**Background**

Hobbyists who build small radio-controlled machines want a loader that does real work on a desk or a living-room floor. The product is a palm-sized, 3D printed, radio-controlled tracked skid steer with a toothed bucket and a grapple. It is sold as a kit. Its buyers assemble it, break it and alter it, so they must be able to replace single pieces.

The maker is a small model firm. It has a soldering bench, a laser cutter, a small lathe and mill, resin printers, and filament printers that run rigid plastics. Outside suppliers offer circuit boards, gears, sheet metal, castings, mouldings and hobby electronics.

**Goals**

- Grip, lift and carry a 50 g object of 62 × 43 × 22 mm without tipping over.
- Tip it out over an edge 70 mm high, with the bucket's floor sloping down by 35° or more.
- Raise the arms fully within 1.5 s. Raised arms stay up when the power is cut.
- Drive at 0.15 m/s on a flat floor, turn on the spot, and cross a 5 mm cable with the bucket raised.
- Take commands from a phone over a common radio link.

**Constraints**

- At most 220 mm long with the bucket down, 110 mm wide, and 115 mm high with the arms down.
- At most 500 g, ready to drive.
- 7.4 V nominal from rechargeable cells, which are taken out for charging. Cells and switch are reached without tools. The supply survives a short circuit and cells put in the wrong way round.
- Dry rooms, 10 to 30 °C.
- Assembly and repair with common hand tools.
- 50 machines a year. This is a middle-priced hobby product; cost matters more than finish.

---

**What 50 g at arm's length asks for**

The load weighs 0.5 N, but it hangs far out. To tip it over a 70 mm edge I need arms of about 110 mm, and the load then sits about 150 mm from their pivot. I allow 60 g for bucket and grapple at 140 mm, and 50 g for the arms at 65 mm. With the arms level this gives 0.074 + 0.082 + 0.032 = 0.19 N m. That torque decides the lift drive, and the same overhang decides where the heavy parts go.

**Arms over the tracks, not outside them**

The body is 50 mm wide. On each side come a 1 mm gap and a 24 mm track, so the machine is 100 mm wide. Arms 6 mm thick outside the tracks, with 1 mm of clearance, would make it 114 mm, over the limit. So the arms run above the tracks, hard by the body.

The pivot sits high at the rear, 60 mm above the floor, and the bucket's axis lies low ahead of the front track, 112 mm away. A straight arm would pass about 3 mm from the front axle's centre, right through the track. The arm is therefore cranked over the track and down in front of it, and clears it by about 1 mm.

**Two drive motors that can't lie in line**

Each track gets an N20 gearmotor. With its tags a motor is 25.6 mm long, so two end to end need 51 mm, and the tub is 44 mm wide inside. I put the left motor on the rear axle and the right one on the front axle. The track couples both wheels of a side.

At its rated 0.07 N m and a 17 mm pitch radius, a motor pulls 4.1 N. The loaded machine weighs 4.1 N in all, so the tracks slip before the motors labour. At 100 rpm, ten teeth and 10.6 mm a tooth give 0.18 m/s.

The wheels turn on printed 8 mm shafts in plain bores with 0.3 mm of play. Each bore reaches 2.8 mm into the wheel, which makes it 13.3 mm long and limits the wheel's lean to about 1.3°. Ball bearings would add eight bought parts for a light load at low speed.

**One soft loop a side**

A chain of rigid printed links would need 21 links and pins a side, or 2,100 a year. I choose one flexible loop instead. Our printers don't run flexible filament, so it is moulded in TPU. The mould has a plain core and four slides; the shoes' flanks taper by 13° so that the slides can draw.

The loop is made 1.6 mm shorter than its run and is stretched on. A roller under the top run, on a slotted plate, takes up a further 2 mm as it wears.

**A geared lift**

A micro servo on the pivot would be simplest, but it stalls at 0.18 N m, just under what the load asks. I use a third N20 with a slower 380:1 gearbox. A 12-tooth steel pinion drives a 48-tooth printed sector. At 80 percent efficiency this gives 0.11 × 4 × 0.8 = 0.35 N m rated, and 0.54 at the driver's current limit. The arms move at 60°/s, so 65° takes 1.1 s.

At the current limit the teeth carry 0.54 / 0.024 = 23 N. Over a 6 mm face that is about 10 MPa, against some 50 for solid PLA under a single load. Wear and fatigue of the teeth are to be tested.

The arms are separate prints. The right arm's square shank passes through the gear into the left arm, and one screw clamps the three. A cross beam ties the arms near their tips and lands on two ledges of the nose at the bottom of the stroke. At the top, a peg on the left arm meets the end of a slot in the tower.

**Bucket and jaw**

An MG90S servo between the arm tips turns the bucket directly. It adds 14 g at 112 mm, only 0.015 N m for the lift, and saves a linkage past the pivot. The load at 38 mm and the bucket and grapple at about 30 mm ask 0.036 N m, against 0.09 rated.

A second MG90S rides on the grapple and pulls on a rod to the bucket's cheek. With the jaw on the load, the rod passes 4.5 mm from the servo's axis and 14.4 mm from the hinge. Rated torque gives 20 N in the rod and about 7 N at the pressing rib, 39 mm out. That is ample for a 0.5 N load, so the controller eases off once the jaw bears.

**Weight behind the front axle**

The front axle is the tipping edge. The body's tail is therefore a thick block, and the grapple is printed with little fill.

The board stands upright in the cab, with two 16340 cells across its front and the ESP32 controller behind. The 42.5 mm cell holders just fit the cab, which is 46 mm wide inside. The cab tips back by 100° on two screws, so cells and switch are reached by hand.

The motors draw at most 0.39 + 0.39 + 0.29 = 1.07 A. With both servos stalled the converter adds 1.4 A. The cells give 2.5 A, so there is almost no reserve. At 6 V the converter takes that 1.4 A before its losses, and the sum can pass 2.5 A; the software must keep motors and servos from stalling together.

**Printing at 50 a year**

Filament printing needs no tools and lets buyers reprint what they break. Most pieces are PLA. The motor restraints, the bridge under the lift motor and the clips are PETG, as the clips must spring. The arms lie on their outer faces so that the layers run lengthwise. Small screws cut their own threads in printed holes.

**Leads across the joints**

Both servo leads follow a lipped groove in the left arm and enter the body through a hole and slot beside the pivot. The hole is 9 mm wide, so the plugs pass with the arm fitted. The grapple's lead arches over the front with slack. The lamps' pair runs along the cab's hinge, where it only twists.

**Building and repairing**

Drive motors go into the tub first. The shafts enter from outside and are clipped; then come bridge and lift motor, tensioners, wheels and tracks. Gear and arms follow, then the board, cross beam, bucket and grapple. Cab and rear cover close it. A wheel comes off with one screw once the track is slipped off, and the bucket with two once the grapple is off.

**Check against the brief**

- Grip, lift and carry 50 g: the torques are met. I estimate that it tips at about 110 g with the arms near level; to be tested.
- Tip over 70 mm: met. The lip hangs at 81 mm, less about 3 mm for play, and the floor slopes by 44°. The lip is then only 18 mm ahead of the tracks, so the machine must drive close.
- Lift within 1.5 s: 1.1 s at the motor's rated speed; to be tested under load.
- Arms stay up without power: to be tested. The load brings 0.19 / 4 = 0.047 N m back to the motor's gearbox, or about 0.04 after friction at the pinion. I expect the gearbox to resist 0.05. The margin is thin; if the gearbox gives way, a slower one must replace it.
- 0.15 m/s: 0.18 at rated speed; to be tested with the track's own drag.
- Turn on the spot: at a friction of 1 the scrub asks about 4.1 × 57 / (4 × 76) = 0.8 N a side, against 4.1 N; to be tested on carpet.
- 5 mm cable: met; the belly is 7 mm up.
- Phone control: the controller has Wi-Fi and Bluetooth; to be tested with its software.
- Length: met, 187 mm with the jaw on its load and about 195 with it swung forward. Width: met, 100 mm. Height: met, 101 mm.
- Mass: about 365 g by estimate, within 500; to be weighed.
- Cells and switch without tools: met, with the cab tipped back. Two cells in series give 7.4 V and are charged outside.
- Short circuit and reversed cells: a resettable fuse, a diode and the cells' own protection are planned, but fuse and diode aren't in the model yet. Their ratings must be set; then to be tested.
- Dry rooms, 10 to 30 °C: PLA softens near 60 °C, but how warm the motors make their PLA seats is to be measured. There are no seals, and PLA softens in a hot car.
- Hand tools: met for assembly; the board and the leads come soldered. Repair is met too if spare motors and lamps bring their leads.
- Cost: not costed. A mould with four slides is dear for 100 tracks a year; it and the whole kit must be priced before release.

Other trade-offs remain. The arms must rise by about 1° before the bucket can lie flat on the floor. The motor drivers' sense links must be cut before soldering, or the current limits don't work. The slide switch is the only stop, and it lies under the cab; the software must also halt the motors if the radio link drops.

design.py (build123d, millimetres) builds the pieces and their assembly, and ends with product, the parts list, where each made piece names the folder of its shop programs. Its other words: bodies: what moves as one, the first standing still; joins: how the copies of a body hold; joints: a tree, each at 0 in the pose drawn; holds_by: the pair that keeps a setting, or hand, or load; stops: copies that meet at the end of a range; loops: pins that close a linkage; couples: gears, screws, belts and cables; rolls: how it runs on the floor; cables: drawn only; order: each copy with the way it comes from, and how far; show: about six seconds of the product at work; along: threaded on before the wire is fixed; prop: only held or worked on; limbs: a latch, tab or flap that bends as part of its piece; yearly: how many are made in a year; spec: the ratings, loads, sizes and flows of such a product; drives: what moves each axis; tools: tool points with their payload. Part 1 of 3:

FILE: design.py
"""Palm-sized radio-controlled tracked skid steer with a toothed bucket and a grapple, filament-printed."""

import functools
import math

from build123d import *


# x runs forward from the rear axle, y to the left from the middle, z up from the floor. Side profiles are (x, z).
FRONT, REAR, LEFT, RIGHT, UP, DOWN = (1, 0, 0), (-1, 0, 0), (0, 1, 0), (0, -1, 0), (0, 0, 1), (0, 0, -1)
SIDES = (-1, 1)  # right, left

# Fits and screws
RUN, AXLE_RUN = 0.4, 0.3  # running fits, on the diameter
PUSH = 0.2  # push fit, across
SNUG = 0.08  # on a motor's D shaft; a printed hole closes by about this much
GRIP = 0.03  # by which a socket's contacts are closer than its plug
FLOAT = 0.2  # end play
LEAD_IN = 0.4
SCREW, PILOT, CLEAR = 2.6, 2.0, 2.9  # tapping screw, its pilot hole and its clearance hole
SMALL_SCREW, SMALL_PILOT, SMALL_CLEAR = 2.0, 1.6, 2.3
PILOT_DEPTH = 7
HEAD_ROOM = 5.6
LAYER, LEDGE = 0.2, 0.2  # a printed layer, and how far one may stand out over the last

# N20 gearmotor: 12 x 10 x 24, with a 3 mm D shaft and two M1.6 holes in its face
MOTOR_W, MOTOR_H, MOTOR_L, GEARBOX_L, MOTOR_HOLES = 12, 10, 24, 9, 9
MOTOR_SHAFT, MOTOR_FLAT, MOTOR_SHAFT_L = 3, 1, 10  # the flat lies 1 from the axis
TERMINAL_X, TERMINAL_L = 4, 1.6

# MG90S servo: 22.8 x 12.2 x 28.5, measured from its base and its output axis
SERVO_L, SERVO_W, SERVO_CASE, SERVO_TOP = 22.8, 12.2, 23, 28.5
SERVO_ENDS = (-SERVO_W / 2, SERVO_L - SERVO_W / 2)
TAB_L, TAB_UNDER, TAB_T = 4.7, 16.5, 2.5
TAB_HOLES = (SERVO_ENDS[0] - 2.5, SERVO_ENDS[1] + 2.5)
SERVO_LEAD = 3  # where the lead leaves, above the base
SPLINE, SPLINE_TEETH, SPLINE_FROM, SPLINE_L = 4.8, 20, 29, 3
HORN_FACE, HORN_T, HORN_HUB, HORN_L, HORN_TIP, HORN_PIN, HORN_WEB = 34, 2.4, 7.6, 16, 4.4, 9, 0.8

# Running gear
AXLE_Z, WHEELBASE, TRACK_Y = 21, 57, 38
AXLES = (0, WHEELBASE)
WHEEL_D, WHEEL_W, WHEEL_TEETH = 32, 18, 10
TOOTH_H, TOOTH_W, TOOTH_ROOT, TOOTH_TIP = 2.4, 9.4, 3, 1.8
DISH = [(12.5, 0), (12.5, 1.4), (11.2, 1.4), (10.6, 5.4), (8, 5.4), (7, 6.4)]  # radius, depth
WHEEL_WEB, WHEEL_SINK = 2.2, 2
WHEEL_IN = TRACK_Y - WHEEL_W / 2
WHEEL_RECESS, WHEEL_RECESS_D = 3, 12  # the axle's boss reaches into it
SOCKET_IN, SHAFT_END = WHEEL_IN + WHEEL_RECESS, WHEEL_IN + WHEEL_W - DISH[-1][1] - WHEEL_SINK - WHEEL_WEB
SHAFT_D, SHAFT_FLAT, SHAFT_HEAD = 8, 3, 1.7
BEARING_Y, BEARING_OUT = 18.5, SOCKET_IN - FLOAT  # both ends of an axle's bore
BEARING_D, BEARING_NOSE = 14, 11.2  # its bosses inside and outside
DRIVE_Y = 14  # face of each drive motor
CLIP_T, CLIP_GROOVE, CLIP_D, CLIP_BARB = 1.4, 6.4, 9.6, 0.3
SHOES, SHOE_W, SHOE_L, SHOE_T, GROUSER_L, GROUSER_STEP = 21, 24, 6.4, 4, 2.6, 1.2
SHOE_DRAFT = 13  # lets the mould's slides out from between the shoes
STRETCH = 0.25  # the track is made this much inside wheels and roller: 1.6 mm, or 0.7 %, shorter than its run
TRACK_T, STRAP_T, STRAP_W, WINDOW_W = AXLE_Z - WHEEL_D / 2 + STRETCH, 2, 4, 10
FIRST_SHOE = 3  # ahead of the rear axle, on the floor
ROLLER_AT, ROLLER_D, ROLLER_W = (20.5, 38), 15, 19.6
ROLLER_RECESS, ROLLER_RECESS_D, ROLLER_WEB = 3, 9.5, 2
STUB_D, STUB_END = 7, 5.2
TENSIONER_T, TENSIONER_W, TENSIONER_HEAD = 3.4, 8, 11
TENSIONER_TRAVEL = (-0.5, 3)  # down and up; it takes up 2.3 mm of track
TENSIONER_SCREWS = (26, 18)  # heights

# Body
BODY_Y, WALL, SKIN = 25, 3, 2.2
INNER_Y = BODY_Y - WALL
BELLY, SILL, NOSE, TAIL, TOWER = 7, 46, 71, -36, 85
BACK = [(TAIL, SILL), (TAIL, 65), (-24.5, 82), (-10, TOWER)]
HULL = [(TAIL, SILL), (TAIL, 22), (-21, BELLY), (63, BELLY), (NOSE, 15), (NOSE, SILL)]
TOWER_FRONT = [(5, TOWER), (10.9, SILL)]
TOWER_WINDOW = (-0.8, 80.8, 4, 4.4)
NOSE_HOLE = (59, 40)
SEAT_SCREW_X, SEAT_SCREW_Y, SEAT_W, SEAT_L, RESTRAINT_T = 9, 5, 23.2, 10, 2.6
MOTOR_LIP, MOTOR_LIP_W, MOTOR_LIP_H = 1.6, 5, 2  # behind a motor's end, between its tags
TAIL_BLOCK = (-15, 33)  # front and top of the thick tail, which weighs against the bucket's load
COVER_T, COVER_EDGE, COVER_BAR, COVER_SCREW_Y, COVER_SCREW_Z = 2.8, -12, 6.5, 7, 42

# Lift
PIVOT, LIFT_RANGE = (-20, 60), 65
ARM_IN, ARM_T, ARM_END_R = 26, 6, 9.3
ARM_RECESS_D, ARM_RECESS = 15, 4
ARM_RECESS_FLOOR = 11
NOTCH_END, NOTCH_W, NOTCH_DEPTH, TIE_SLOT = (-4.5, 62), 4.4, 2, (10.5, 3)  # lead notch ahead of the right arm's recess, and the slot across its end
ARM_BACK = [(-23, 68.8), (5, 77), (9, 77), (70.5, 61.2), (75.6, 57.6), (80.4, 51.4), (82.8, 39), (86.5, 21)]
ARM_BELLY = [(73.6, 37), (71, 46.6), (13, 55.8), (-18.5, 50.8)]
ARM_BEND = (78.8, 27.5)  # on the arc that clears the track
ARM_TIP_R = 3.5
JOURNAL_D, TUBE_D, SQUARE = 18, 15, 8
ARM_CLIP_T, ARM_CLIP_GROOVE, ARM_CLIP_D, ARM_CLIP_BARB = 1.6, 16.2, 23, 0.8
MODULE, GEAR_TEETH, PINION_TEETH, BACKLASH = 1, 48, 12, 0.24
GEAR_ADDENDUM = 0.7  # short enough to clear the roots of a stock pinion
SECTOR = range(-10, 2)  # the teeth that the arm gear keeps, counted from the mesh
GEAR_Y, GEAR_W, GEAR_HUB = -18.4, 6, 10.4
LIFT_Y, PINION_GAP = -7, 1  # face of the lift motor
PINION_W, PINION_HUB, PINION_HUB_D, SET_SCREW = 7, 4, 9, 3
CLAMP_Y = 4.4  # seat of the screw that draws both arms onto the gear
GEAR_CENTRES = MODULE * (GEAR_TEETH + PINION_TEETH) / 2
MESH = -math.degrees(math.acos(-PIVOT[0] / GEAR_CENTRES))  # the lift motor lies right above the rear axle
LIFT_Z = PIVOT[1] + GEAR_CENTRES * math.sin(math.radians(MESH))
LEAD_WAY = [(76.5, 48), (68, 55), (10, 64), (-5.2, 58)]  # groove in the left arm
LEAD_WAY_W, LEAD_WAY_DEPTH, LEAD_WAY_MOUTH, LEAD_LIPS, LEAD_LIP_L = 5.5, 3.6, 2.9, (8, 26, 44), 4
LEAD_WINDOW, LEAD_ENTRY, LEAD_ENTRY_D = 52, (-2.4, 59), 9  # where the groove goes right through, and the tower's hole for the plugs
LEAD_SLOT_R, LEAD_SLOT_FROM, LEAD_SLOT_W = 15, -8, 6
PEG_ANGLE, PEG_D, PEG_L, PAD_D, PAD_T = 22, 5.4, 3.4, 9, 0.6  # upper stop, which ends inside the tower's wall, and thrust pads
LEDGE_L, LEDGE_W = 5, 8  # lower stops

# Cross beam, tilt and attachment mount
TILT, TILT_RANGE = (81.5, 13.5), (-8, 120)
BEAM_X, BEAM_Z = (72.5, 82.1), (34.4, 44.6)
LUG_AT, LUG_W, LUG_H, LUG_L = (76.3, 39.5), 6.4, 6, 9
TILT_SERVO_Y, POST_L = -15.6, 8  # the servo's base
MOUNT_Y, EAR_R, EAR_T, MOUNT_T, MOUNT_TOP, MOUNT_BAR, MOUNT_FOOT = 25.5, 5.5, 6, 2.5, 19, 9.5, -5
BEAM_RELIEF, EAR_RELIEF = 3.5, 1.5  # chamfer at each end of the beam and rebate behind each ear, where the tracks pass
TILT_HORN = 65
MOUNT_LIP_Y, MOUNT_LIP_W, MOUNT_LIP_H, MOUNT_LIP = 11, 14, 3, 1.6
BUCKET_SCREW_Y, BUCKET_SCREW_Z = 22.5, 20
LEAD_PASS_R, LEAD_PASS_W = 7.3, 3

# Bucket
HEEL, BUCKET_LEAN = (93, 0.4), 11
BUCKET_Y, BUCKET_WALL, BUCKET_SIDE, BUCKET_FLOOR = 41.5, 2.4, 2.2, 2
BUCKET_H, BUCKET_TOP, BUCKET_CHEEK, BUCKET_LIP, BUCKET_DEPTH = 33.3, 11, 41, 44.5, 49
BUCKET_TEETH, BUCKET_TOOTH_ROOT, BUCKET_TOOTH_TIP = 8, 7.5, 4
PANEL_RIM, PANEL_DEPTH = 2.2, 0.4
RAIL_W, RAIL_H, RAIL_T = 41, 4.6, 1.6
TAB_RELIEF = 1.4  # room for the tilt servo's tab

# Grapple: its profile lies along its roof, from the hinge
HINGE, HINGE_R, ROOF_SLOPE = (93.3, 37.7), 3.5, 35
TINES, TINE_W, TINE_PITCH = 4, 10, 23
GRAPPLE_Y = ((TINES - 1) * TINE_PITCH + TINE_W) / 2
ROOF, ROOF_UNDER = 29, 23.5
JAW = [(-3.2, 1.4), (9.5, ROOF), (43, ROOF), (55, 18.6), (57.5, 10.6), (56.4, 10), (52.2, 16.2), (41.5, ROOF_UNDER), (13.5, ROOF_UNDER), (3.2, -1.4)]
ROOF_SLOT, TINE_ROOT, BACK_SLOT = (10.5, 36.5), 42, (6, 15)
HINGE_EAR, HINGE_LUG = 4.2, 6
JAW_SERVO, JAW_SERVO_Y = (14.6, 23.7), -8.5  # the servo's axis on the profile, and its base
HORN_ANGLE, JAW_SERVO_RANGE = 96, (-20, 90)
JAW_PAD = 18.2  # face of the rib that presses on the load
ANCHOR, ROD_T, ROD_W, ROD_END_R, ROD_BOW = (105.3, 29.3), 3, 6, 3.3, 9.5
ANCHOR_BOSS, NUT_ROOM = 4, 7
ROD_IN = JAW_SERVO_Y - HORN_FACE - FLOAT

# Cab
CAB_TOP, CAB_WALL, CAB_RANGE = 101, 2, 100  # it opens past its balance
CAB_FRONT, CAB_REAR = (65, 59.8), (11.5, 3.3)  # x at the sill and at the roof
CAB_HINGE, HOOD_R, HOOD_CHEEK, HINGE_SINK = (-7, 81.5), 3.5, 7.5, 2
HOOD = [(-8.2, 93.4), (-5.4, 96.2), (0, 97.2)]
WINDOW, WINDOW_PITCH, WINDOW_FIRST, WINDOW_ROWS, WINDOW_COLUMNS, WINDOW_LEAN = 5.3, (8.1, 7.7), (11, 93.6), 6, 6, 12
PILLAR_W, PILLAR_T, HEADER = 4, 2.5, 6
LAMP_Y, LAMP_Z, LAMP_X, LAMP_BLOCK = 18.6, 94.8, 55.5, 11.5
LED_D = 5
ROOF_CLIP_X, ROOF_CLIP_L = 18, 4  # for the lamps' leads
CATCH_X, CATCH_Z, CATCH_T, CATCH_BARB, CATCH_BEND = (52.4, 60.4), (37.6, 65.6), 2, 0.6, 1.8  # the catches that click into the nose's holes

# Board, upright in the cab: places on it are (y, z)
BOARD_X, BOARD_T, BOARD_W, BOARD_Z = 27.4, 1.6, 43, (13, 95)
BOARD_SCREW_Y, BOARD_SCREW_Z = 18.3, 51
BOARD_FOOT, TAIL_ROOM = 3, 2  # how deep it stands in its foot, and room behind it for the drivers' pins
PIN, PIN_W = 2.54, 0.64
CELL_D, CELL_L, CELL_Z, CELL_RISE = 16.5, 34.5, (83, 65), 11  # 16340 cells
HOLDER_L, HOLDER_W, HOLDER_PINS = 42.5, 17.8, 37
CONTROLLER_Z, CONTROLLER_ROWS, CONTROLLER_PINS, SOCKET_H = 69, 25.4, 15, 8.5  # 30-pin ESP32 DevKit
BRIDGE_AT, BRIDGE_ROWS, BRIDGE_PINS = [(-10.5, 23), (10.5, 23)], 4 * PIN, 8  # DRV8833 carriers
SWITCH_AT, SWITCH_PITCH, SWITCH_DRILL = (0, 47), 4.7, 1.5  # a fingertip has 18 mm between cells and plugs
KNOB, SWITCH_TRAVEL = 3.9, 2.2  # SS12D10; it is on with the knob to the right
XH_PITCH, XH_H, XH_PLUG = 2.5, 7, 9.8  # JST XH
XH_AT = {"right": (13, 35), "left": (-13, 35), "lift": (0, 35), "lamps": (-18.2, 74)}  # the motors' on the front, the lamps' on the rear
SERVO_HEADER_AT = {"tilt": (16.4, 74), "grapple": (19.4, 74)}
HEADER_H, SERVO_PLUG_L = 2.5, 14
WIRE = 1.2

# The earphone case in the bucket
CASE_L, CASE_W, CASE_H, CASE_AT = 62, 43, 21.5, (29, -1)  # its middle on the bucket's floor


def polar(radius, angle, centre=(0, 0)):
    return (centre[0] + radius * math.cos(math.radians(angle)), centre[1] + radius * math.sin(math.radians(angle)))


def turned(point, angle, origin=(0, 0)):
    """A profile's point, turned about the profile's origin, which lies at origin."""
    return polar(math.hypot(*point), bearing((0, 0), point) + angle, origin)


def bearing(start, end):
    return math.degrees(math.atan2(end[1] - start[1], end[0] - start[0]))


def less(point, origin):
    return (point[0] - origin[0], point[1] - origin[1])


def xyz(point, y):
    return (point[0], y, point[1])


def side(y):
    """The plane for a side profile at y."""
    return Plane.XZ.offset(-y)


def facing(point, way, along=None):
    """A place whose z points along way."""
    return Plane(origin=point, z_dir=way, x_dir=along).location


def on_axis(point, y, way, angle=0):
    """A place on a cross axis: z points to the right (-1) or the left (1), x lies at angle on the side profile."""
    return facing(xyz(point, y), (0, way, 0), xyz(polar(1, angle), 0))


def block(x, y, z, mode=Mode.ADD):
    """A box between two x, two y and two z."""
    with Locations((sum(x) / 2, sum(y) / 2, sum(z) / 2)):
        Box(abs(x[1] - x[0]), abs(y[1] - y[0]), abs(z[1] - z[0]), mode=mode)


def bore(point, way, d, depth):
    """A hole that opens toward way."""
    with Locations(facing(point, way)):
        Cylinder(d / 2, depth, align=(Align.CENTER, Align.CENTER, Align.MAX), mode=Mode.SUBTRACT)


def mouth(point, way, d):
    """The lead-in chamfer of a hole that opens toward way."""
    with Locations(facing(point, way)):
        Cone(d / 2 - LEAD_IN, d / 2 + LEAD_IN, 2 * LEAD_IN, align=(Align.CENTER, Align.CENTER, Align.MAX), mode=Mode.SUBTRACT)


def bridge_steps(point, way, d, span, along=FRONT):
    """Where a hole starts in a printed ceiling that faces way: a slot and then a square, one layer each, so that every bead is a bridge."""
    with Locations(facing(point, way, along)):
        Box(span, d, LAYER, align=(Align.CENTER, Align.CENTER, Align.MAX), mode=Mode.SUBTRACT)
        Box(d, d, 2 * LAYER, align=(Align.CENTER, Align.CENTER, Align.MAX), mode=Mode.SUBTRACT)


def d_shape(d, flat, plane=Plane.XY):
    with BuildSketch(plane) as sketch:
        Circle(d / 2)
        with Locations((flat, 0)):
            Rectangle(d, d, align=(Align.MIN, Align.CENTER), mode=Mode.SUBTRACT)
    return sketch.sketch


def star(teeth, outer, inner, plane):
    with BuildSketch(plane) as sketch:
        Polygon(*[polar((inner if k % 2 else outer) / 2, k * 180 / teeth) for k in range(2 * teeth)], align=None)
    return sketch.sketch


def horn_shape(plane, grow=0):
    with BuildSketch(plane) as sketch:
        Circle(HORN_HUB / 2 + grow)
        with Locations((HORN_L, 0)):
            Circle(HORN_TIP / 2 + grow)
        Polygon((0, -HORN_HUB / 2 - grow + 0.3), (HORN_L, -HORN_TIP / 2 - grow), (HORN_L, HORN_TIP / 2 + grow), (0, HORN_HUB / 2 + grow - 0.3), align=None)
    return sketch.sketch


def gear_shape(teeth, addendum, angles, closed_by=None):
    """Involute teeth of 20 degrees at the given angles: a whole gear, or a sector that ends at the points closed_by."""
    pressure, pitch = math.radians(20), MODULE * teeth / 2
    base, tip, root = pitch * math.cos(pressure), pitch + MODULE * addendum, pitch - MODULE * 1.25
    involute = lambda a: math.tan(a) - a
    thick = MODULE * math.pi / 2 - BACKLASH / 2
    half = lambda r: math.degrees(thick / 2 / pitch + involute(pressure) - involute(math.acos(min(base / r, 1))))
    start = max(base, root)
    radii = [start + (tip - start) * k / 4 for k in range(5)]
    with BuildSketch() as sketch:
        with BuildLine():
            for angle, following in zip(angles, [*angles[1:], None if closed_by else angles[0]]):
                for way in SIDES:
                    Spline(*[polar(r, angle + way * half(r)) for r in radii])
                    if root < base:
                        Line(polar(root, angle + way * half(base)), polar(base, angle + way * half(base)))
                Line(polar(tip, angle - half(tip)), polar(tip, angle + half(tip)))
                if following is not None:
                    Line(polar(root, angle + half(root)), polar(root, following - half(root)))
            if closed_by:
                Polyline(polar(root, angles[-1] + half(root)), *closed_by, polar(root, angles[0] - half(root)))
        make_face()
    return sketch.sketch


# The track's run: rear wheel, front wheel, roller
RUN_CIRCLES = [(centre, d / 2 - STRETCH) for centre, d in (((0, 0), WHEEL_D), ((WHEELBASE, 0), WHEEL_D), (less(ROLLER_AT, (0, AXLE_Z)), ROLLER_D))]


def run_legs():
    """For each circle: its centre and radius, and the outward directions at which the track comes onto it and leaves it."""
    leaves = [bearing(a, b) - math.degrees(math.acos((r - s) / math.dist(a, b))) for (a, r), (b, s) in zip(RUN_CIRCLES, RUN_CIRCLES[1:] + RUN_CIRCLES[:1])]
    return [(centre, r, leaves[k - 1], leaves[k - 1] + (leaves[k] - leaves[k - 1]) % 360) for k, (centre, r) in enumerate(RUN_CIRCLES)]


def run_shape(height, plane):
    """All that lies within height of the track's inner face."""
    legs = run_legs()
    with BuildSketch(plane) as sketch:
        with BuildLine():
            for (centre, r, on, off), (ahead, s, _, _) in zip(legs, legs[1:] + legs[:1]):
                ThreePointArc(*[polar(r + height, a, centre) for a in (on, (on + off) / 2, off)])
                Line(polar(r + height, off, centre), polar(s + height, off, ahead))
        make_face()
    return sketch.sketch


def shoe_places():
    """Each shoe's point on the inner face, and its outward direction, at even steps along the middle of the straps."""
    legs, spans = run_legs(), []
    for (centre, r, _, off), (ahead, s, on, leave) in zip(legs, legs[1:] + legs[:1]):
        start = polar(r, off, centre)
        spans.append((math.dist(start, polar(s, off, ahead)), lambda t, p=start, a=off: (polar(t, a + 90, p), a)))
        step = math.degrees(1 / (s + STRAP_T / 2))
        spans.append(((leave - on) / step, lambda t, c=ahead, q=s, a=on, k=step: (polar(q, a + k * t, c), a + k * t)))
    pitch, places = sum(length for length, _ in spans) / SHOES, []
    for k in range(SHOES):
        rest = FIRST_SHOE + k * pitch
        for length, place in spans:
            if rest < length:
                places.append(place(rest))
                break
            rest -= length
    return places


def wheel_angle(x):
    """The angle at which a tooth of the wheel at x stands in a window of the track."""
    outward = 0 if x else 180
    return min((a for _, a in shoe_places()), key=lambda a: abs((a - outward + 180) % 360 - 180)) + 180 / WHEEL_TEETH


def cab_x(ends, z):
    return ends[0] + (ends[1] - ends[0]) * (z - SILL) / (CAB_TOP - SILL)


JAW_AXIS = turned(JAW_SERVO, -ROOF_SLOPE, HINGE)
ROD_PIN = polar(HORN_PIN, HORN_ANGLE, JAW_AXIS)
ROD_L = math.dist(ANCHOR, ROD_PIN)
HOOD_NORMAL = bearing(CAB_HINGE, HOOD[0]) + math.degrees(math.acos(HOOD_R / math.dist(CAB_HINGE, HOOD[0])))  # of the hood's back
SEAT_TOP = AXLE_Z + MOTOR_H / 2
BOARD_MID = sum(BOARD_Z) / 2
LUG_Y = ARM_IN - LUG_L / 2
EAR_IN = TILT_SERVO_Y + HORN_FACE - HORN_T
ROLLER_IN = BODY_Y + TENSIONER_T + FLOAT
STUB_L = ROLLER_W - ROLLER_RECESS + 2 * FLOAT


# Printed pieces

def make_body():
    """The tub with its two towers, the seats of the drive motors and the board's supports."""
    with BuildPart() as part:
        with BuildSketch(side(0)):
            Polygon(*HULL, *TOWER_FRONT[::-1], *BACK[:0:-1], align=None)
        extrude(amount=BODY_Y, both=True)
        with BuildSketch(side(0)):
            Polygon(*HULL[:-1], (NOSE, CAB_TOP), (TAIL, CAB_TOP), align=None)
            offset(amount=-SKIN, kind=Kind.INTERSECTION)
        extrude(amount=INNER_Y, both=True, mode=Mode.SUBTRACT)
        block((TAIL, 0), (-INNER_Y, INNER_Y), (SILL, TOWER), Mode.SUBTRACT)
        chamfer(part.faces().sort_by(Axis.Z)[0].edges().filter_by(Axis.X), 1.5)
        floor = BELLY + SKIN / 2
        with BuildSketch(side(0)):
            Polygon((TAIL, TAIL_BLOCK[1]), *HULL[1:3], (TAIL_BLOCK[0], BELLY), TAIL_BLOCK, align=None)
        extrude(amount=INNER_Y, both=True)

        # Motor seats: the rear one drives the left track and carries the lift motor's bridge
        for x, span in ((0, (LIFT_Y, DRIVE_Y)), (WHEELBASE, (-DRIVE_Y, SEAT_L - DRIVE_Y))):
            with BuildSketch(side(span[0])):
                with Locations((x, 0)):
                    Polygon((-SEAT_W / 2, floor), (6, floor), (SEAT_W / 2 + 1, 15), (SEAT_W / 2 + 1, SEAT_TOP), (-SEAT_W / 2, SEAT_TOP), align=None)
            extrude(amount=span[1] - span[0], dir=LEFT)
            block((x - (MOTOR_W + PUSH) / 2, x + (MOTOR_W + PUSH) / 2), span, (AXLE_Z - MOTOR_H / 2, SEAT_TOP), Mode.SUBTRACT)
        for x, y in ((0, DRIVE_Y - SEAT_SCREW_Y), (0, LIFT_Y + SEAT_SCREW_Y), (WHEELBASE, SEAT_SCREW_Y - DRIVE_Y)):
            for way in SIDES:
                bore((x + way * SEAT_SCREW_X, y, SEAT_TOP), UP, PILOT, PILOT_DEPTH)

        for way in SIDES:
            out, back = (0, way, 0), (0, -way, 0)
            # Plain bearings of the axles
            for x in AXLES:
                with BuildSketch(side(way * BEARING_Y)):
                    with Locations((x, AXLE_Z)):
                        Circle(BEARING_D / 2)
                        Rectangle(BEARING_D - 3, AXLE_Z - floor, align=(Align.CENTER, Align.MAX))
                extrude(amount=INNER_Y - BEARING_Y, dir=out)
                with Locations(facing((x, way * BODY_Y, AXLE_Z), out)):
                    reach = BEARING_OUT - BODY_Y
                    Cone(BEARING_NOSE / 2 + reach, BEARING_NOSE / 2, reach, align=(Align.CENTER, Align.CENTER, Align.MIN))
                bore((x, way * BEARING_OUT, AXLE_Z), out, SHAFT_D + AXLE_RUN, BEARING_OUT - BEARING_Y)
                mouth((x, way * BEARING_OUT, AXLE_Z), out, SHAFT_D + AXLE_RUN)
                with BuildSketch(side(way * BEARING_Y)):  # a gabled roof prints true, and seats the shaft on two lines
                    r = (SHAFT_D + AXLE_RUN) / 2
                    with Locations((x, AXLE_Z + polar(r, 45)[1])):
                        Trapezoid(2 * polar(r, 45)[0], r + LAYER - polar(r, 45)[1], 45, align=(Align.CENTER, Align.MIN))
                extrude(amount=BEARING_OUT - BEARING_Y, dir=out, mode=Mode.SUBTRACT)
            # Post for the tensioner's screws and the board, and the board's foot
            with BuildSketch(Plane.YZ.offset(ROLLER_AT[0] - 3)):
                Polygon(*[(way * y, z) for y, z in ((INNER_Y, floor), (INNER_Y, BOARD_SCREW_Z + 4), (15, BOARD_SCREW_Z + 4), (15, SILL), (18, SILL - 4), (18, floor))][::way], align=None)
            extrude(amount=BOARD_X - ROLLER_AT[0] + 3, dir=FRONT)
            with BuildSketch(side(way * INNER_Y)):
                foot, clear = BOARD_Z[0] + BOARD_FOOT, BRIDGE_AT[0][1] + BRIDGE_ROWS
                Polygon((BOARD_X, foot), (BOARD_X, clear + TAIL_ROOM), (BOARD_X - TAIL_ROOM, clear), (BOARD_X - TAIL_ROOM, foot), align=None)
            extrude(amount=INNER_Y / 2, dir=back, mode=Mode.SUBTRACT)
            block((BOARD_X, BOARD_X + BOARD_T + 2), (way * 20, way * INNER_Y), (floor, foot))
            block((BOARD_X, BOARD_X + BOARD_T + PUSH), (way * 20, way * INNER_Y), (BOARD_Z[0], SILL), Mode.SUBTRACT)
            bore((BOARD_X, way * BOARD_SCREW_Y, BOARD_SCREW_Z), FRONT, PILOT, PILOT_DEPTH + 0.5)
            for z in TENSIONER_SCREWS:
                bore((ROLLER_AT[0], way * BODY_Y, z), out, PILOT, PILOT_DEPTH)
            # Arm pivot, cab hinge and the small openings
            bore(xyz(PIVOT, way * BODY_Y), out, JOURNAL_D + RUN, WALL)
            mouth(xyz(PIVOT, way * BODY_Y), out, JOURNAL_D + RUN)
            bore(xyz(CAB_HINGE, way * BODY_Y), out, CLEAR, WALL)
            bore(xyz(CAB_HINGE, way * BODY_Y), out, HEAD_ROOM - 0.3, HINGE_SINK)
            bore(xyz(NOSE_HOLE, way * BODY_Y), out, PILOT, WALL)
            mouth(xyz(NOSE_HOLE, way * INNER_Y), back, PILOT)
            with BuildSketch(side(way * BODY_Y)):
                with Locations(TOWER_WINDOW[:2]):
                    RectangleRounded(*TOWER_WINDOW[2:], 1)
            extrude(amount=WALL / 2, dir=back, mode=Mode.SUBTRACT)
            bore((TAIL, way * COVER_SCREW_Y, COVER_SCREW_Z), REAR, CLEAR, SKIN)
            # The cross beam comes down squarely on this ledge
            with BuildSketch(side(way * BODY_Y)):
                Polygon((NOSE, BEAM_Z[0] - LEDGE_L - 1), (NOSE + LEDGE_L, BEAM_Z[0] - 1), (NOSE + LEDGE_L, BEAM_Z[0]), (NOSE, BEAM_Z[0]), align=None)
            extrude(amount=LEDGE_W, dir=back)

        # The servo leads follow the left arm through this slot: their plugs pass its wide end, and the arm's peg stops at the other
        with BuildSketch(side(BODY_Y)):
            with BuildLine(mode=Mode.PRIVATE) as arc:
                CenterArc(PIVOT, LEAD_SLOT_R, LEAD_SLOT_FROM, PEG_ANGLE + LIFT_RANGE - LEAD_SLOT_FROM - math.degrees((LEAD_SLOT_W - PEG_D) / 2 / LEAD_SLOT_R))
            SlotArc(arc.wire(), LEAD_SLOT_W)
            with Locations(LEAD_ENTRY):
                Circle(LEAD_ENTRY_D / 2)
            Polygon(LEAD_ENTRY, polar(LEAD_ENTRY_D / 2, PEG_ANGLE, LEAD_ENTRY), polar(LEAD_SLOT_R + LEAD_SLOT_W / 2, 2 * PEG_ANGLE, PIVOT), polar(LEAD_SLOT_R, PEG_ANGLE, PIVOT), align=None)
        extrude(amount=WALL, dir=RIGHT, mode=Mode.SUBTRACT)
    return part.part


def make_rear_cover():
    """Closes the gear bay between the towers."""
    half, upward = INNER_Y - PUSH, HOOD_NORMAL + CAB_RANGE
    with BuildPart() as part:
        with BuildSketch(side(0)):
            Polygon(*BACK[:3], (COVER_EDGE, BACK[2][1]), (COVER_EDGE, SILL), align=None)
            with BuildSketch(mode=Mode.PRIVATE) as room:
                Polygon((TAIL, 0), *BACK[1:], (10, TOWER), (10, 0), align=None)
                offset(amount=-COVER_T, kind=Kind.INTERSECTION)
                with Locations(Location(polar(HOOD_R + COVER_T, upward, CAB_HINGE), upward)):
                    Rectangle(30, 60, align=(Align.MAX, Align.CENTER), mode=Mode.SUBTRACT)
            add(room.sketch, mode=Mode.SUBTRACT)
            with Locations(Location(polar(HOOD_R, upward, CAB_HINGE), upward)):
                Rectangle(30, 60, align=(Align.MAX, Align.CENTER), mode=Mode.SUBTRACT)
        extrude(amount=half, both=True)
        with BuildSketch(side(half)):
            inside = TAIL + SKIN
            Polygon((inside, COVER_SCREW_Z - 3.5), (inside + COVER_BAR, COVER_SCREW_Z - 3.5), (inside + COVER_BAR, SILL), (TAIL + COVER_T / 2, SILL + 5), (TAIL + COVER_T / 2, SILL), (inside, SILL), align=None)
        extrude(amount=half + COVER_SCREW_Y + 3.5, dir=RIGHT)
        for way in SIDES:
            bore((inside, way * COVER_SCREW_Y, COVER_SCREW_Z), REAR, PILOT, COVER_BAR)
        with BuildSketch(Plane.YZ.offset(TAIL)):
            with Locations((0, 58)):
                with GridLocations(5, 0, 7, 1):
                    SlotOverall(9, 2.4, rotation=90)
        extrude(amount=COVER_T, mode=Mode.SUBTRACT)
    return part.part


def make_cab():
    """The lattice cab with its lamp header, and the hood that carries its hinge between the towers."""
    inner, hood = BODY_Y - CAB_WALL, INNER_Y - RUN + 0.1
    front = lambda z, back=0: (cab_x(CAB_FRONT, z) - back, z)
    rear = lambda z, ahead=0: (cab_x(CAB_REAR, z) + ahead, z)
    ceiling = CAB_TOP - CAB_WALL
    with BuildPart() as part:
        with BuildSketch(side(0)):
            Polygon(rear(SILL), front(SILL), front(CAB_TOP), rear(CAB_TOP), align=None)
        extrude(amount=BODY_Y, both=True)
        chamfer(part.faces().sort_by(Axis.Z)[-1].edges().filter_by(Axis.X), 1.2)
        with BuildSketch(side(0)):
            Polygon((0, SILL), front(SILL, PILLAR_T), front(ceiling, PILLAR_T), rear(ceiling, CAB_WALL), rear(TOWER + 3, CAB_WALL), (0, TOWER + 3), align=None)
        extrude(amount=inner, both=True, mode=Mode.SUBTRACT)

        # Open front under the header, with a block for each lamp
        with BuildSketch(Plane.YZ.offset(LAMP_X)):
            post, lamp, low = BODY_Y - PILLAR_W, BODY_Y - LAMP_BLOCK, CAB_TOP - LAMP_BLOCK
            edge = [(post, SILL), (post, low), (lamp + 1.5, low), (lamp, low + 1.5), (lamp, CAB_TOP - HEADER)]
            Polygon(*edge, *[(-y, z) for y, z in edge[::-1]], align=None)
        extrude(amount=NOSE - LAMP_X, mode=Mode.SUBTRACT)
        for way in SIDES:
            block((LAMP_X, CAB_FRONT[1] - 1), (way * lamp, way * inner), (low + 1.5, ceiling))
            bore((NOSE, way * LAMP_Y, LAMP_Z), FRONT, LED_D + PUSH, NOSE - LAMP_X)  # for a 5 mm (T-1 3/4) LED

        # Lattice of slanted windows
        with BuildSketch(side(0)) as lattice:
            slant, h = math.tan(math.radians(WINDOW_LEAN)), WINDOW / 2
            drops = [row * WINDOW_PITCH[1] for row in range(WINDOW_ROWS)]
            with Locations(*[(WINDOW_FIRST[0] + column * WINDOW_PITCH[0] + drop * slant, WINDOW_FIRST[1] - drop) for drop in drops for column in range(WINDOW_COLUMNS)]):
                Polygon(*[(x - z * slant, z) for x, z in ((-h, -h), (h, -h), (h, h), (-h, h))], align=None)
            fillet(lattice.vertices(), 0.6)
        extrude(amount=BODY_Y, both=True, mode=Mode.SUBTRACT)

        # A catch hangs inside each wall, and its stud clicks into the hole in the body's nose
        face, (tip, root) = INNER_Y - FLOAT, CATCH_Z
        for way in SIDES:
            with BuildSketch(Plane.YZ.offset(CATCH_X[0])):
                back = face - CATCH_T
                Polygon(*[(way * y, z) for y, z in ((back, tip), (face - LEAD_IN, tip), (face, tip + LEAD_IN), (face, root), (inner, root), (inner, root + inner - back + 2), (back, root + 2))][::way], align=None)
            extrude(amount=CATCH_X[1] - CATCH_X[0], dir=FRONT)
            with Locations(facing(xyz(NOSE_HOLE, way * face), (0, way, 0))):
                Cone(PILOT / 2 + CATCH_BARB / 2, PILOT / 2 - CATCH_BARB / 2, CATCH_BARB + FLOAT, align=(Align.CENTER, Align.CENTER, Align.MIN))

        # Clip under the roof
        with BuildSketch(Plane.YZ.offset(ROOF_CLIP_X)):
            Polygon(*[(y, ceiling - drop) for y, drop in ((WIRE + 0.1, 0), (WIRE + 0.1, 1.3), (0.5, 2.1), (0.5, 2.6), (WIRE + 1.3, 2.6), (WIRE + 1.3, 0))], align=None)
            mirror(about=Plane.YZ)
        extrude(amount=ROOF_CLIP_L, dir=FRONT)

        # Hood
        with BuildSketch(side(0)):
            Polygon(polar(HOOD_R, HOOD_NORMAL, CAB_HINGE), polar(HOOD_R, -70, CAB_HINGE), rear(TOWER - 2, 1), rear(HOOD[-1][1], 1), *HOOD[::-1], align=None)
            with Locations(CAB_HINGE):
                Circle(HOOD_R)
        extrude(amount=hood, both=True)
        with BuildSketch(side(0)):
            Polygon((-12, 70), (10, 70), (10, TOWER + 3), rear(TOWER + 3), rear(95), (-4.4, 94.2), (-6.4, 92.4), (-8.5, CAB_HINGE[1] - 1), (-12, CAB_HINGE[1] - 1), align=None)
        extrude(amount=hood - HOOD_CHEEK, both=True, mode=Mode.SUBTRACT)
        bore(xyz(CAB_HINGE, BODY_Y), LEFT, PILOT, 2 * BODY_Y)
    return part.part


def make_motor_restraint():
    """Holds a gearmotor down in its seat."""
    with BuildPart() as part:
        with BuildSketch():
            with Locations((0, SEAT_L / 2)):
                RectangleRounded(SEAT_W, SEAT_L, 1.5)
            Rectangle(MOTOR_LIP_W, MOTOR_L + MOTOR_LIP, align=(Align.CENTER, Align.MIN))
        extrude(amount=RESTRAINT_T)
        block((-MOTOR_LIP_W / 2, MOTOR_LIP_W / 2), (MOTOR_L, MOTOR_L + MOTOR_LIP), (-MOTOR_LIP_H, 0))
        for way in SIDES:
            bore((way * SEAT_SCREW_X, SEAT_SCREW_Y, RESTRAINT_T), UP, CLEAR, RESTRAINT_T)
    return part.part


def make_motor_bridge():
    """Holds the rear drive motor down and seats the lift motor above it, whose face stops on the shoulders beside the pinion's hub.."""
    across, pocket = (-SEAT_W / 2, SEAT_W / 2), (-(MOTOR_W + PUSH) / 2, (MOTOR_W + PUSH) / 2)
    start, bed, top = DRIVE_Y - MOTOR_L - MOTOR_LIP, LIFT_Z - MOTOR_H / 2 - SEAT_TOP, LIFT_Z + MOTOR_H / 2 - SEAT_TOP
    with BuildPart() as part:
        block(across, (start, DRIVE_Y), (0, RESTRAINT_T))
        block(across, (start, LIFT_Y + SEAT_L), (0, top))
        block(pocket, (LIFT_Y, LIFT_Y + SEAT_L), (bed, top), Mode.SUBTRACT)
        block((-MOTOR_H / 2, MOTOR_H / 2), (start, LIFT_Y), (bed, top), Mode.SUBTRACT)
        block((-MOTOR_LIP_W / 2, MOTOR_LIP_W / 2), (start, start + MOTOR_LIP), (-MOTOR_LIP_H, 0))
        for way in SIDES:
            for y in (LIFT_Y + SEAT_SCREW_Y, DRIVE_Y - SEAT_SCREW_Y):
                bore((way * SEAT_SCREW_X, y, top), UP, CLEAR, top)
    return part.part


def make_wheel():
    """A dished drum; its teeth drive the track by the windows, and their square ends guide the straps. z runs outward from its inner face."""
    r, recess, socket = WHEEL_D / 2, WHEEL_RECESS_D / 2, SHAFT_END - WHEEL_IN
    with BuildPart() as part:
        with BuildSketch(Plane.XZ):
            Polygon((0, WHEEL_RECESS), (recess, WHEEL_RECESS), (recess + WHEEL_RECESS, 0), (r - LEAD_IN, 0), (r, LEAD_IN), (r, WHEEL_W - LEAD_IN), (r - LEAD_IN, WHEEL_W),
                    *[(x, WHEEL_W - depth) for x, depth in DISH], (0, WHEEL_W - DISH[-1][1]), align=None)
        revolve(axis=Axis.Z)
        with BuildPart(mode=Mode.PRIVATE) as tooth:
            with BuildSketch(Plane.XY.offset(WHEEL_W / 2)):
                Polygon((r - 0.2, -TOOTH_ROOT / 2), (r + TOOTH_H, -TOOTH_TIP / 2), (r + TOOTH_H, TOOTH_TIP / 2), (r - 0.2, TOOTH_ROOT / 2), align=None)
            extrude(amount=TOOTH_W / 2, both=True)
            chamfer(tooth.faces().sort_by(Axis.X)[-1].edges().filter_by(Axis.Y), LEAD_IN)
        with PolarLocations(0, WHEEL_TEETH):
            add(tooth.part)
        extrude(d_shape(SHAFT_D + PUSH, SHAFT_FLAT + PUSH / 2), amount=socket, mode=Mode.SUBTRACT)
        mouth((0, 0, WHEEL_RECESS), (0, 0, -1), SHAFT_D + PUSH)
        bore((0, 0, WHEEL_W), UP, CLEAR, WHEEL_W)
        bore((0, 0, WHEEL_W), UP, HEAD_ROOM, DISH[-1][1] + WHEEL_SINK)
        bridge_steps((0, 0, socket), (0, 0, -1), CLEAR, SHAFT_D - 0.4, LEFT)
    return part.part


SHAFT_IN = BEARING_Y - FLOAT - CLIP_T - PUSH / 2 - SHAFT_HEAD


def make_idle_shaft():
    """Goes in from outside, and turns in the body's long bore between its clip and its wheel. z is the distance from the machine's middle.."""
    r, root, neck, groove = SHAFT_D / 2, CLIP_GROOVE / 2, SHAFT_IN + SHAFT_HEAD, BEARING_Y - FLOAT + PUSH / 2
    with BuildPart() as part:
        with BuildSketch(Plane.XZ):
            Polygon((0, SHAFT_IN), (r - LEAD_IN, SHAFT_IN), (r, SHAFT_IN + LEAD_IN), (r, neck), (root, neck), (root, groove), (r, groove + r - root),
                    (r, SHAFT_END - LEAD_IN), (r - LEAD_IN, SHAFT_END), (0, SHAFT_END), align=None)
        revolve(axis=Axis.Z)
        block((SHAFT_FLAT, SHAFT_D), (-r, r), (SOCKET_IN, SHAFT_END), Mode.SUBTRACT)
        bore((0, 0, SHAFT_END), UP, PILOT, PILOT_DEPTH)
    return part.part


def make_drive_shaft():
    """The same shaft, keyed by the motor's D shaft.."""
    with BuildPart() as part:
        add(make_idle_shaft())
        extrude(d_shape(MOTOR_SHAFT + SNUG, MOTOR_FLAT + SNUG / 2, Plane.XY.offset(SHAFT_IN)), amount=MOTOR_SHAFT_L - 0.5, mode=Mode.SUBTRACT)
        mouth((0, 0, SHAFT_IN), (0, 0, -1), MOTOR_SHAFT)
    return part.part


def make_clip(groove, outer, thick, barb):
    """A C-clip."""
    gap = groove / 2 - barb
    throat = math.sqrt((groove / 2) ** 2 - gap ** 2) + 0.4
    with BuildPart() as part:
        with BuildSketch():
            Circle(outer / 2)
            Circle(groove / 2 + 0.05, mode=Mode.SUBTRACT)
            Polygon((0, gap), (-throat, gap), (-outer, gap + outer / 4), (-outer, -gap - outer / 4), (-throat, -gap), (0, -gap), align=None, mode=Mode.SUBTRACT)
            with Locations((-throat - groove / 6 - 0.6, 0)):
                Rectangle(outer, outer, align=(Align.MAX, Align.CENTER), mode=Mode.SUBTRACT)
        extrude(amount=thick)
    return part.part


def make_axle_clip():
    return make_clip(CLIP_GROOVE, CLIP_D, CLIP_T, CLIP_BARB)


def make_arm_clip():
    return make_clip(ARM_CLIP_GROOVE, ARM_CLIP_D, ARM_CLIP_T, ARM_CLIP_BARB)


def make_track():
    """One loop: shoes with stepped grousers on two straps that flex. The origin is on the rear axle, z across."""
    with BuildPart() as part:
        for z in (-WINDOW_W / 2 - STRAP_W, WINDOW_W / 2):
            extrude(run_shape(STRAP_T, Plane.XY.offset(z)), amount=STRAP_W, dir=UP)
        with BuildPart(mode=Mode.PRIVATE) as shoe:
            with BuildSketch():
                flank = [(height, SHOE_L / 2 - height * math.tan(math.radians(SHOE_DRAFT))) for height in (-STRAP_T, SHOE_T)]
                Polygon(*[(x, -y) for x, y in flank], *flank[::-1], align=None)
            extrude(amount=SHOE_W / 2, both=True)
            with BuildSketch(Plane.YZ.offset(SHOE_T)):
                ridge = [(-GROUSER_STEP / 2, -SHOE_W / 2), (-GROUSER_STEP / 2, -WINDOW_W / 2), (GROUSER_STEP / 2, 1.5 - WINDOW_W / 2)]
                ridge += [(y, -z) for y, z in ridge[::-1]]
                Polygon(*[(y + GROUSER_L / 2, z) for y, z in ridge], *[(y - GROUSER_L / 2, z) for y, z in ridge[::-1]], align=None)
            extrude(amount=TRACK_T - SHOE_T, dir=FRONT)
        with Locations(*[Location(point, angle) for point, angle in shoe_places()]):
            add(shoe.part)
        extrude(run_shape(0, Plane.XY), amount=SHOE_W, both=True, mode=Mode.SUBTRACT)
    return part.part


def make_tensioner_mount():
    """A slotted plate, narrow enough to clear the rear wheel, with the roller's solid stub."""
    down, up = TENSIONER_TRAVEL
    drops = [z - ROLLER_AT[1] for z in TENSIONER_SCREWS]
    low, step = drops[-1] - up, TENSIONER_T + STUB_L - ROLLER_WEB - 2 * FLOAT
    with BuildPart() as part:
        with BuildSketch():
            Circle(TENSIONER_HEAD / 2)
            with Locations((low / 2, 0)):
                SlotCenterToCenter(-low, TENSIONER_W)
            with Locations(*[(x - (up + down) / 2, 0) for x in drops]):
                SlotCenterToCenter(up - down, CLEAR, mode=Mode.SUBTRACT)
        extrude(amount=TENSIONER_T)
        with BuildSketch(Plane.XZ):
            end = TENSIONER_T + STUB_L
            Polygon((0, 0), (STUB_D / 2, 0), (STUB_D / 2, step - (STUB_D - STUB_END) / 2), (STUB_END / 2, step), (STUB_END / 2, end), (0, end), align=None)
        revolve(axis=Axis.Z)
        bore((0, 0, end), UP, PILOT, PILOT_DEPTH + 2)
    return part.part


def make_tensioner_roller():
    """Runs on the stub, between the mount's plate and a washer."""
    r, seat, web, cone = ROLLER_D / 2, (STUB_D + RUN) / 2, ROLLER_W - ROLLER_RECESS, (STUB_D - STUB_END) / 2
    with BuildPart() as part:
        with BuildSketch(Plane.XZ):
            Polygon((seat + LEAD_IN, 0), (r - LEAD_IN, 0), (r, LEAD_IN), (r, ROLLER_W - 0.6), (r - 0.6, ROLLER_W), (ROLLER_RECESS_D / 2, ROLLER_W), (ROLLER_RECESS_D / 2, web),
                    ((STUB_END + RUN) / 2, web), ((STUB_END + RUN) / 2, web - ROLLER_WEB), (seat, web - ROLLER_WEB - cone), (seat, LEAD_IN), align=None)
        revolve(axis=Axis.Z)
    return part.part


def arm_blade(way):
    """What both arms share: the cranked blade with its recess, the journal, the thrust pad and the lug for the cross beam. The origin is on the pivot."""
    at = lambda point: less(point, PIVOT)
    out, back, outer = (0, way, 0), (0, -way, 0), way * (ARM_IN + ARM_T)
    with BuildPart() as part:
        with BuildSketch(side(outer)):
            with BuildLine():
                toe, heel = at(polar(ARM_TIP_R, -15, TILT)), at(polar(ARM_TIP_R, 160, TILT))
                Polyline(*map(at, ARM_BACK), toe)
                ThreePointArc(toe, at(polar(ARM_TIP_R, -100, TILT)), heel)
                ThreePointArc(heel, at(ARM_BEND), at(ARM_BELLY[0]))
                Polyline(*map(at, ARM_BELLY))
                ThreePointArc(at(ARM_BELLY[-1]), (-ARM_END_R, 0), at(ARM_BACK[0]))
            make_face()
        extrude(amount=ARM_T, dir=back)
        chamfer(part.faces().sort_by(Axis.Y)[-1 if way > 0 else 0].edges(), LEAD_IN)
        with BuildSketch(side(way * ARM_IN)):
            Circle(JOURNAL_D / 2)
        extrude(amount=ARM_IN + GEAR_Y, dir=back)
        chamfer(part.faces().sort_by(Axis.Y)[0 if way > 0 else -1].edges(), LEAD_IN)
        with BuildSketch(side(way * ARM_IN)):
            with Locations(at(LUG_AT)):
                Rectangle(LUG_W, LUG_H)
        extrude(amount=LUG_L, dir=back)
        with BuildSketch(side(way * ARM_IN)):
            with Locations(polar(LEAD_SLOT_R, PEG_ANGLE)):
                Circle(PAD_D / 2)
        extrude(amount=PAD_T, dir=back)
        bore((LUG_AT[0] + LUG_W / 2 - PIVOT[0], way * LUG_Y, LUG_AT[1] - PIVOT[1]), FRONT, PILOT, LUG_W)
        with BuildSketch():
            rim, floor, deep = ARM_RECESS_D / 2, ARM_RECESS_FLOOR / 2, outer - way * ARM_RECESS
            Polygon((0, outer), (rim, outer), (rim, deep + way * (rim - floor)), (floor, deep), (0, deep), align=None)
        revolve(axis=Axis.Y, mode=Mode.SUBTRACT)
        bore(xyz(at(TILT), outer), out, CLEAR, ARM_T)
    return part.part


def make_right_arm():
    """Its square shank passes through the arm gear into the left arm. Shank and clip groove."""
    with BuildPart() as part:
        add(arm_blade(-1))
        with BuildSketch(side(GEAR_Y)):
            Rectangle(SQUARE, SQUARE)
        extrude(amount=-GEAR_Y, dir=LEFT)
        chamfer(part.faces().sort_by(Axis.Y)[-1].edges(), LEAD_IN)
        bore((0, 0, 0), LEFT, PILOT, 13)
        with BuildSketch(side(-ARM_IN - ARM_T)):
            notch = less(NOTCH_END, PIVOT)
            with Locations(Location(notch, bearing((0, 0), notch))):
                Rectangle(math.hypot(*notch), NOTCH_W, align=(Align.MAX, Align.CENTER))
                RectangleRounded(*TIE_SLOT[::-1], 1)
        extrude(amount=NOTCH_DEPTH, dir=LEFT, mode=Mode.SUBTRACT)
        with BuildSketch():
            root, rim, start = ARM_CLIP_GROOVE / 2, JOURNAL_D / 2 + 0.2, FLOAT - 0.1 - INNER_Y
            end = start + ARM_CLIP_T + 0.2
            Polygon((root, start), (rim, start), (rim, end + 1.1), (root + LEDGE, end), (root, end), align=None)
        revolve(axis=Axis.Y, mode=Mode.SUBTRACT)
    return part.part


def make_left_arm():
    """Its tube takes the right arm's shank and presses on the gear's hub."""
    end = GEAR_Y + GEAR_HUB
    with BuildPart() as part:
        add(arm_blade(1))
        with BuildSketch(side(-GEAR_Y)):
            Circle(TUBE_D / 2)
        extrude(amount=-GEAR_Y - end, dir=RIGHT)
        with BuildSketch(side(end)):
            Rectangle(SQUARE + PUSH, SQUARE + PUSH)
        extrude(amount=FLOAT - end, dir=LEFT, mode=Mode.SUBTRACT)
        bore((0, ARM_IN + ARM_T, 0), LEFT, HEAD_ROOM + 1, ARM_IN + ARM_T - CLAMP_Y)
        bore((0, CLAMP_Y, 0), LEFT, CLEAR, CLAMP_Y)
        bridge_steps((0, ARM_IN + ARM_T - ARM_RECESS, 0), LEFT, HEAD_ROOM + 1, ARM_RECESS_FLOOR)
        bridge_steps((0, CLAMP_Y, 0), LEFT, CLEAR, HEAD_ROOM + 0.4)
        with BuildSketch(side(ARM_IN)):
            way = [less(point, PIVOT) for point in LEAD_WAY]
            for a, b in zip(way, way[1:]):
                with Locations(((a[0] + b[0]) / 2, (a[1] + b[1]) / 2)):
                    SlotCenterToCenter(math.dist(a, b), LEAD_WAY_W, rotation=bearing(a, b))
        extrude(amount=LEAD_WAY_DEPTH, dir=LEFT, mode=Mode.SUBTRACT)
        slope, wall, lip = bearing(way[1], way[2]), LEAD_WAY_W / 2 + 0.1, LEAD_WAY_MOUTH / 2
        # Beside the tower the groove is a window: a plug comes out at its front end, and goes straight in through the tower at its rear end
        with BuildSketch(side(ARM_IN)):
            for a, b in ((polar(LEAD_WINDOW, slope, way[1]), way[2]), way[2:]):
                with Locations(((a[0] + b[0]) / 2, (a[1] + b[1]) / 2)):
                    SlotCenterToCenter(math.dist(a, b), LEAD_WAY_W, rotation=bearing(a, b))
        extrude(amount=ARM_T, dir=LEFT, mode=Mode.SUBTRACT)
        # The flat leads go in edgewise and lie behind these lips
        for along in LEAD_LIPS:
            with BuildSketch(Plane(xyz(polar(along, slope, way[1]), ARM_IN), LEFT, xyz(polar(1, slope), 0))):
                Polygon((0, lip), (2 * LAYER, lip), (2 * LAYER + wall - lip, wall), (0, wall), align=None)
                mirror(about=Plane.XZ)
            extrude(amount=LEAD_LIP_L / 2, both=True)
        with BuildSketch(side(ARM_IN)):
            with Locations(polar(LEAD_SLOT_R, PEG_ANGLE)):
                Circle(PEG_D / 2)
        extrude(amount=PEG_L, dir=RIGHT)
    return part.part

def make_arm_gear():
    """A sector of a 48-tooth gear on a hub with a square hole.."""
    angles = [-MESH - (k + 0.5) * 360 / GEAR_TEETH for k in SECTOR][::-1]
    with BuildPart() as part:
        extrude(gear_shape(GEAR_TEETH, GEAR_ADDENDUM, angles, [polar(JOURNAL_D / 2 - 1, angles[-1] + 60), polar(JOURNAL_D / 2 - 1, angles[0] - 60)]), amount=GEAR_W, dir=UP)
        Cylinder(JOURNAL_D / 2, GEAR_HUB, align=(Align.CENTER, Align.CENTER, Align.MIN))
        with BuildSketch():
            Rectangle(SQUARE + PUSH, SQUARE + PUSH)
        extrude(amount=GEAR_HUB, mode=Mode.SUBTRACT)
        chamfer(part.faces().sort_by(Axis.Z)[0].inner_wires()[0].edges(), LEAD_IN)
    return part.part


def make_cross_beam():
    """Ties the arms together and cradles the tilt servo. The origin is on the tilt axis.."""
    back, face = (x - TILT[0] for x in BEAM_X)
    low, high = (z - TILT[1] for z in BEAM_Z)
    lug, half, tab = less(LUG_AT, TILT), ARM_IN - FLOAT / 2, TILT_SERVO_Y + TAB_UNDER
    under, over, behind = SERVO_ENDS[0] - PUSH, SERVO_ENDS[1] + PUSH, -SERVO_W / 2 - PUSH / 2
    with BuildPart() as part:
        block((back, face), (-half, half), (low, high))
        chamfer(part.faces().sort_by(Axis.X)[0].edges().filter_by(Axis.Z), BEAM_RELIEF)
        block((back, face), (tab, tab + TAB_T + 3), (low, low + 1), Mode.SUBTRACT)
        block((back, behind), (TILT_SERVO_Y, tab), (under, low))
        with BuildSketch(side(tab)):
            Polygon((back, under), (back, -8), (-2, -10.9), (1.5, -10.9), (3.5, -9.5), (3.5, under), align=None)
            Polygon((back, over), (3, over), (3, low + 1), (face, low + 3), (back, low + 3), align=None)
        extrude(amount=POST_L, dir=RIGHT)
        for z in TAB_HOLES:
            bore((0, tab, z), LEFT, SMALL_PILOT, PILOT_DEPTH)
        for way in SIDES:
            block((back, lug[0] + LUG_W / 2), (way * (ARM_IN - LUG_L - PUSH), way * half), (lug[1] - (LUG_H + PUSH) / 2, lug[1] + (LUG_H + PUSH) / 2), Mode.SUBTRACT)
            bore((face, way * LUG_Y, lug[1]), FRONT, CLEAR, face - back)
            bridge_steps((lug[0] + LUG_W / 2, way * LUG_Y, lug[1]), REAR, CLEAR, LUG_H + PUSH, UP)
    return part.part


def make_attachment_mount():
    """Two ears on the arm tips' screws and a bar with two lips."""
    face, to_axle = HEEL[0] - TILT[0], bearing(TILT, (WHEELBASE, AXLE_Z))
    with BuildPart() as part:
        for y, thick in ((-MOUNT_Y, EAR_T), (EAR_IN, MOUNT_Y - EAR_IN)):
            with BuildSketch(side(y)):
                Circle(EAR_R)
                Polygon(polar(EAR_R, 150), polar(EAR_R, -90), (face, MOUNT_FOOT), (face, MOUNT_TOP), (4, MOUNT_TOP), align=None)
            extrude(amount=thick, dir=LEFT)
        with BuildSketch(side(0)):
            Polygon((face - MOUNT_T, MOUNT_BAR), (face, MOUNT_BAR), (face, MOUNT_TOP), (face - MOUNT_T + 0.7, MOUNT_TOP), (face - MOUNT_T, MOUNT_TOP - 2), align=None)
        extrude(amount=MOUNT_Y - 1, both=True)
        extrude(horn_shape(Plane(on_axis((0, 0), EAR_IN, 1, TILT_HORN)), PUSH / 2), amount=HORN_T, dir=LEFT, mode=Mode.SUBTRACT)
        bore((0, EAR_IN, 0), RIGHT, HEAD_ROOM, HORN_T + 1.2)
        # The tilt servo's lead passes the right ear in this slot over the whole range
        with BuildSketch(side(-MOUNT_Y)):
            with BuildLine(mode=Mode.PRIVATE) as arc:
                CenterArc((0, 0), LEAD_PASS_R, -100, TILT_RANGE[1])
            SlotArc(arc.wire(), LEAD_PASS_W)
            with Locations((LEAD_PASS_R, MOUNT_FOOT)):
                Rectangle(1.6, 2.4)
        extrude(amount=EAR_T, dir=LEFT, mode=Mode.SUBTRACT)
        for way in SIDES:
            with BuildSketch(side(way * MOUNT_LIP_Y)):
                Polygon((face, MOUNT_TOP - MOUNT_LIP_H), (face + MOUNT_LIP, MOUNT_TOP - MOUNT_LIP_H), (face + MOUNT_LIP, MOUNT_TOP - MOUNT_LIP), (face, MOUNT_TOP), align=None)
            extrude(amount=MOUNT_LIP_W / 2, both=True)
            # Beside the track the ear stands back as far as the arm's tip
            with BuildSketch(side(way * MOUNT_Y)):
                Rectangle(2 * EAR_R, 2 * MOUNT_TOP, rotation=to_axle, align=(Align.MIN, Align.CENTER))
                SlotCenterPoint(polar(MOUNT_TOP / 2, to_axle - 90), (0, 0), 2 * ARM_TIP_R, mode=Mode.SUBTRACT)
            extrude(amount=EAR_RELIEF, dir=(0, -way, 0), mode=Mode.SUBTRACT)
            bore((0, way * MOUNT_Y, 0), (0, way, 0), PILOT, EAR_T + 0.5)
            bore((face, way * BUCKET_SCREW_Y, BUCKET_SCREW_Z - TILT[1]), FRONT, PILOT, PILOT_DEPTH)
    return part.part
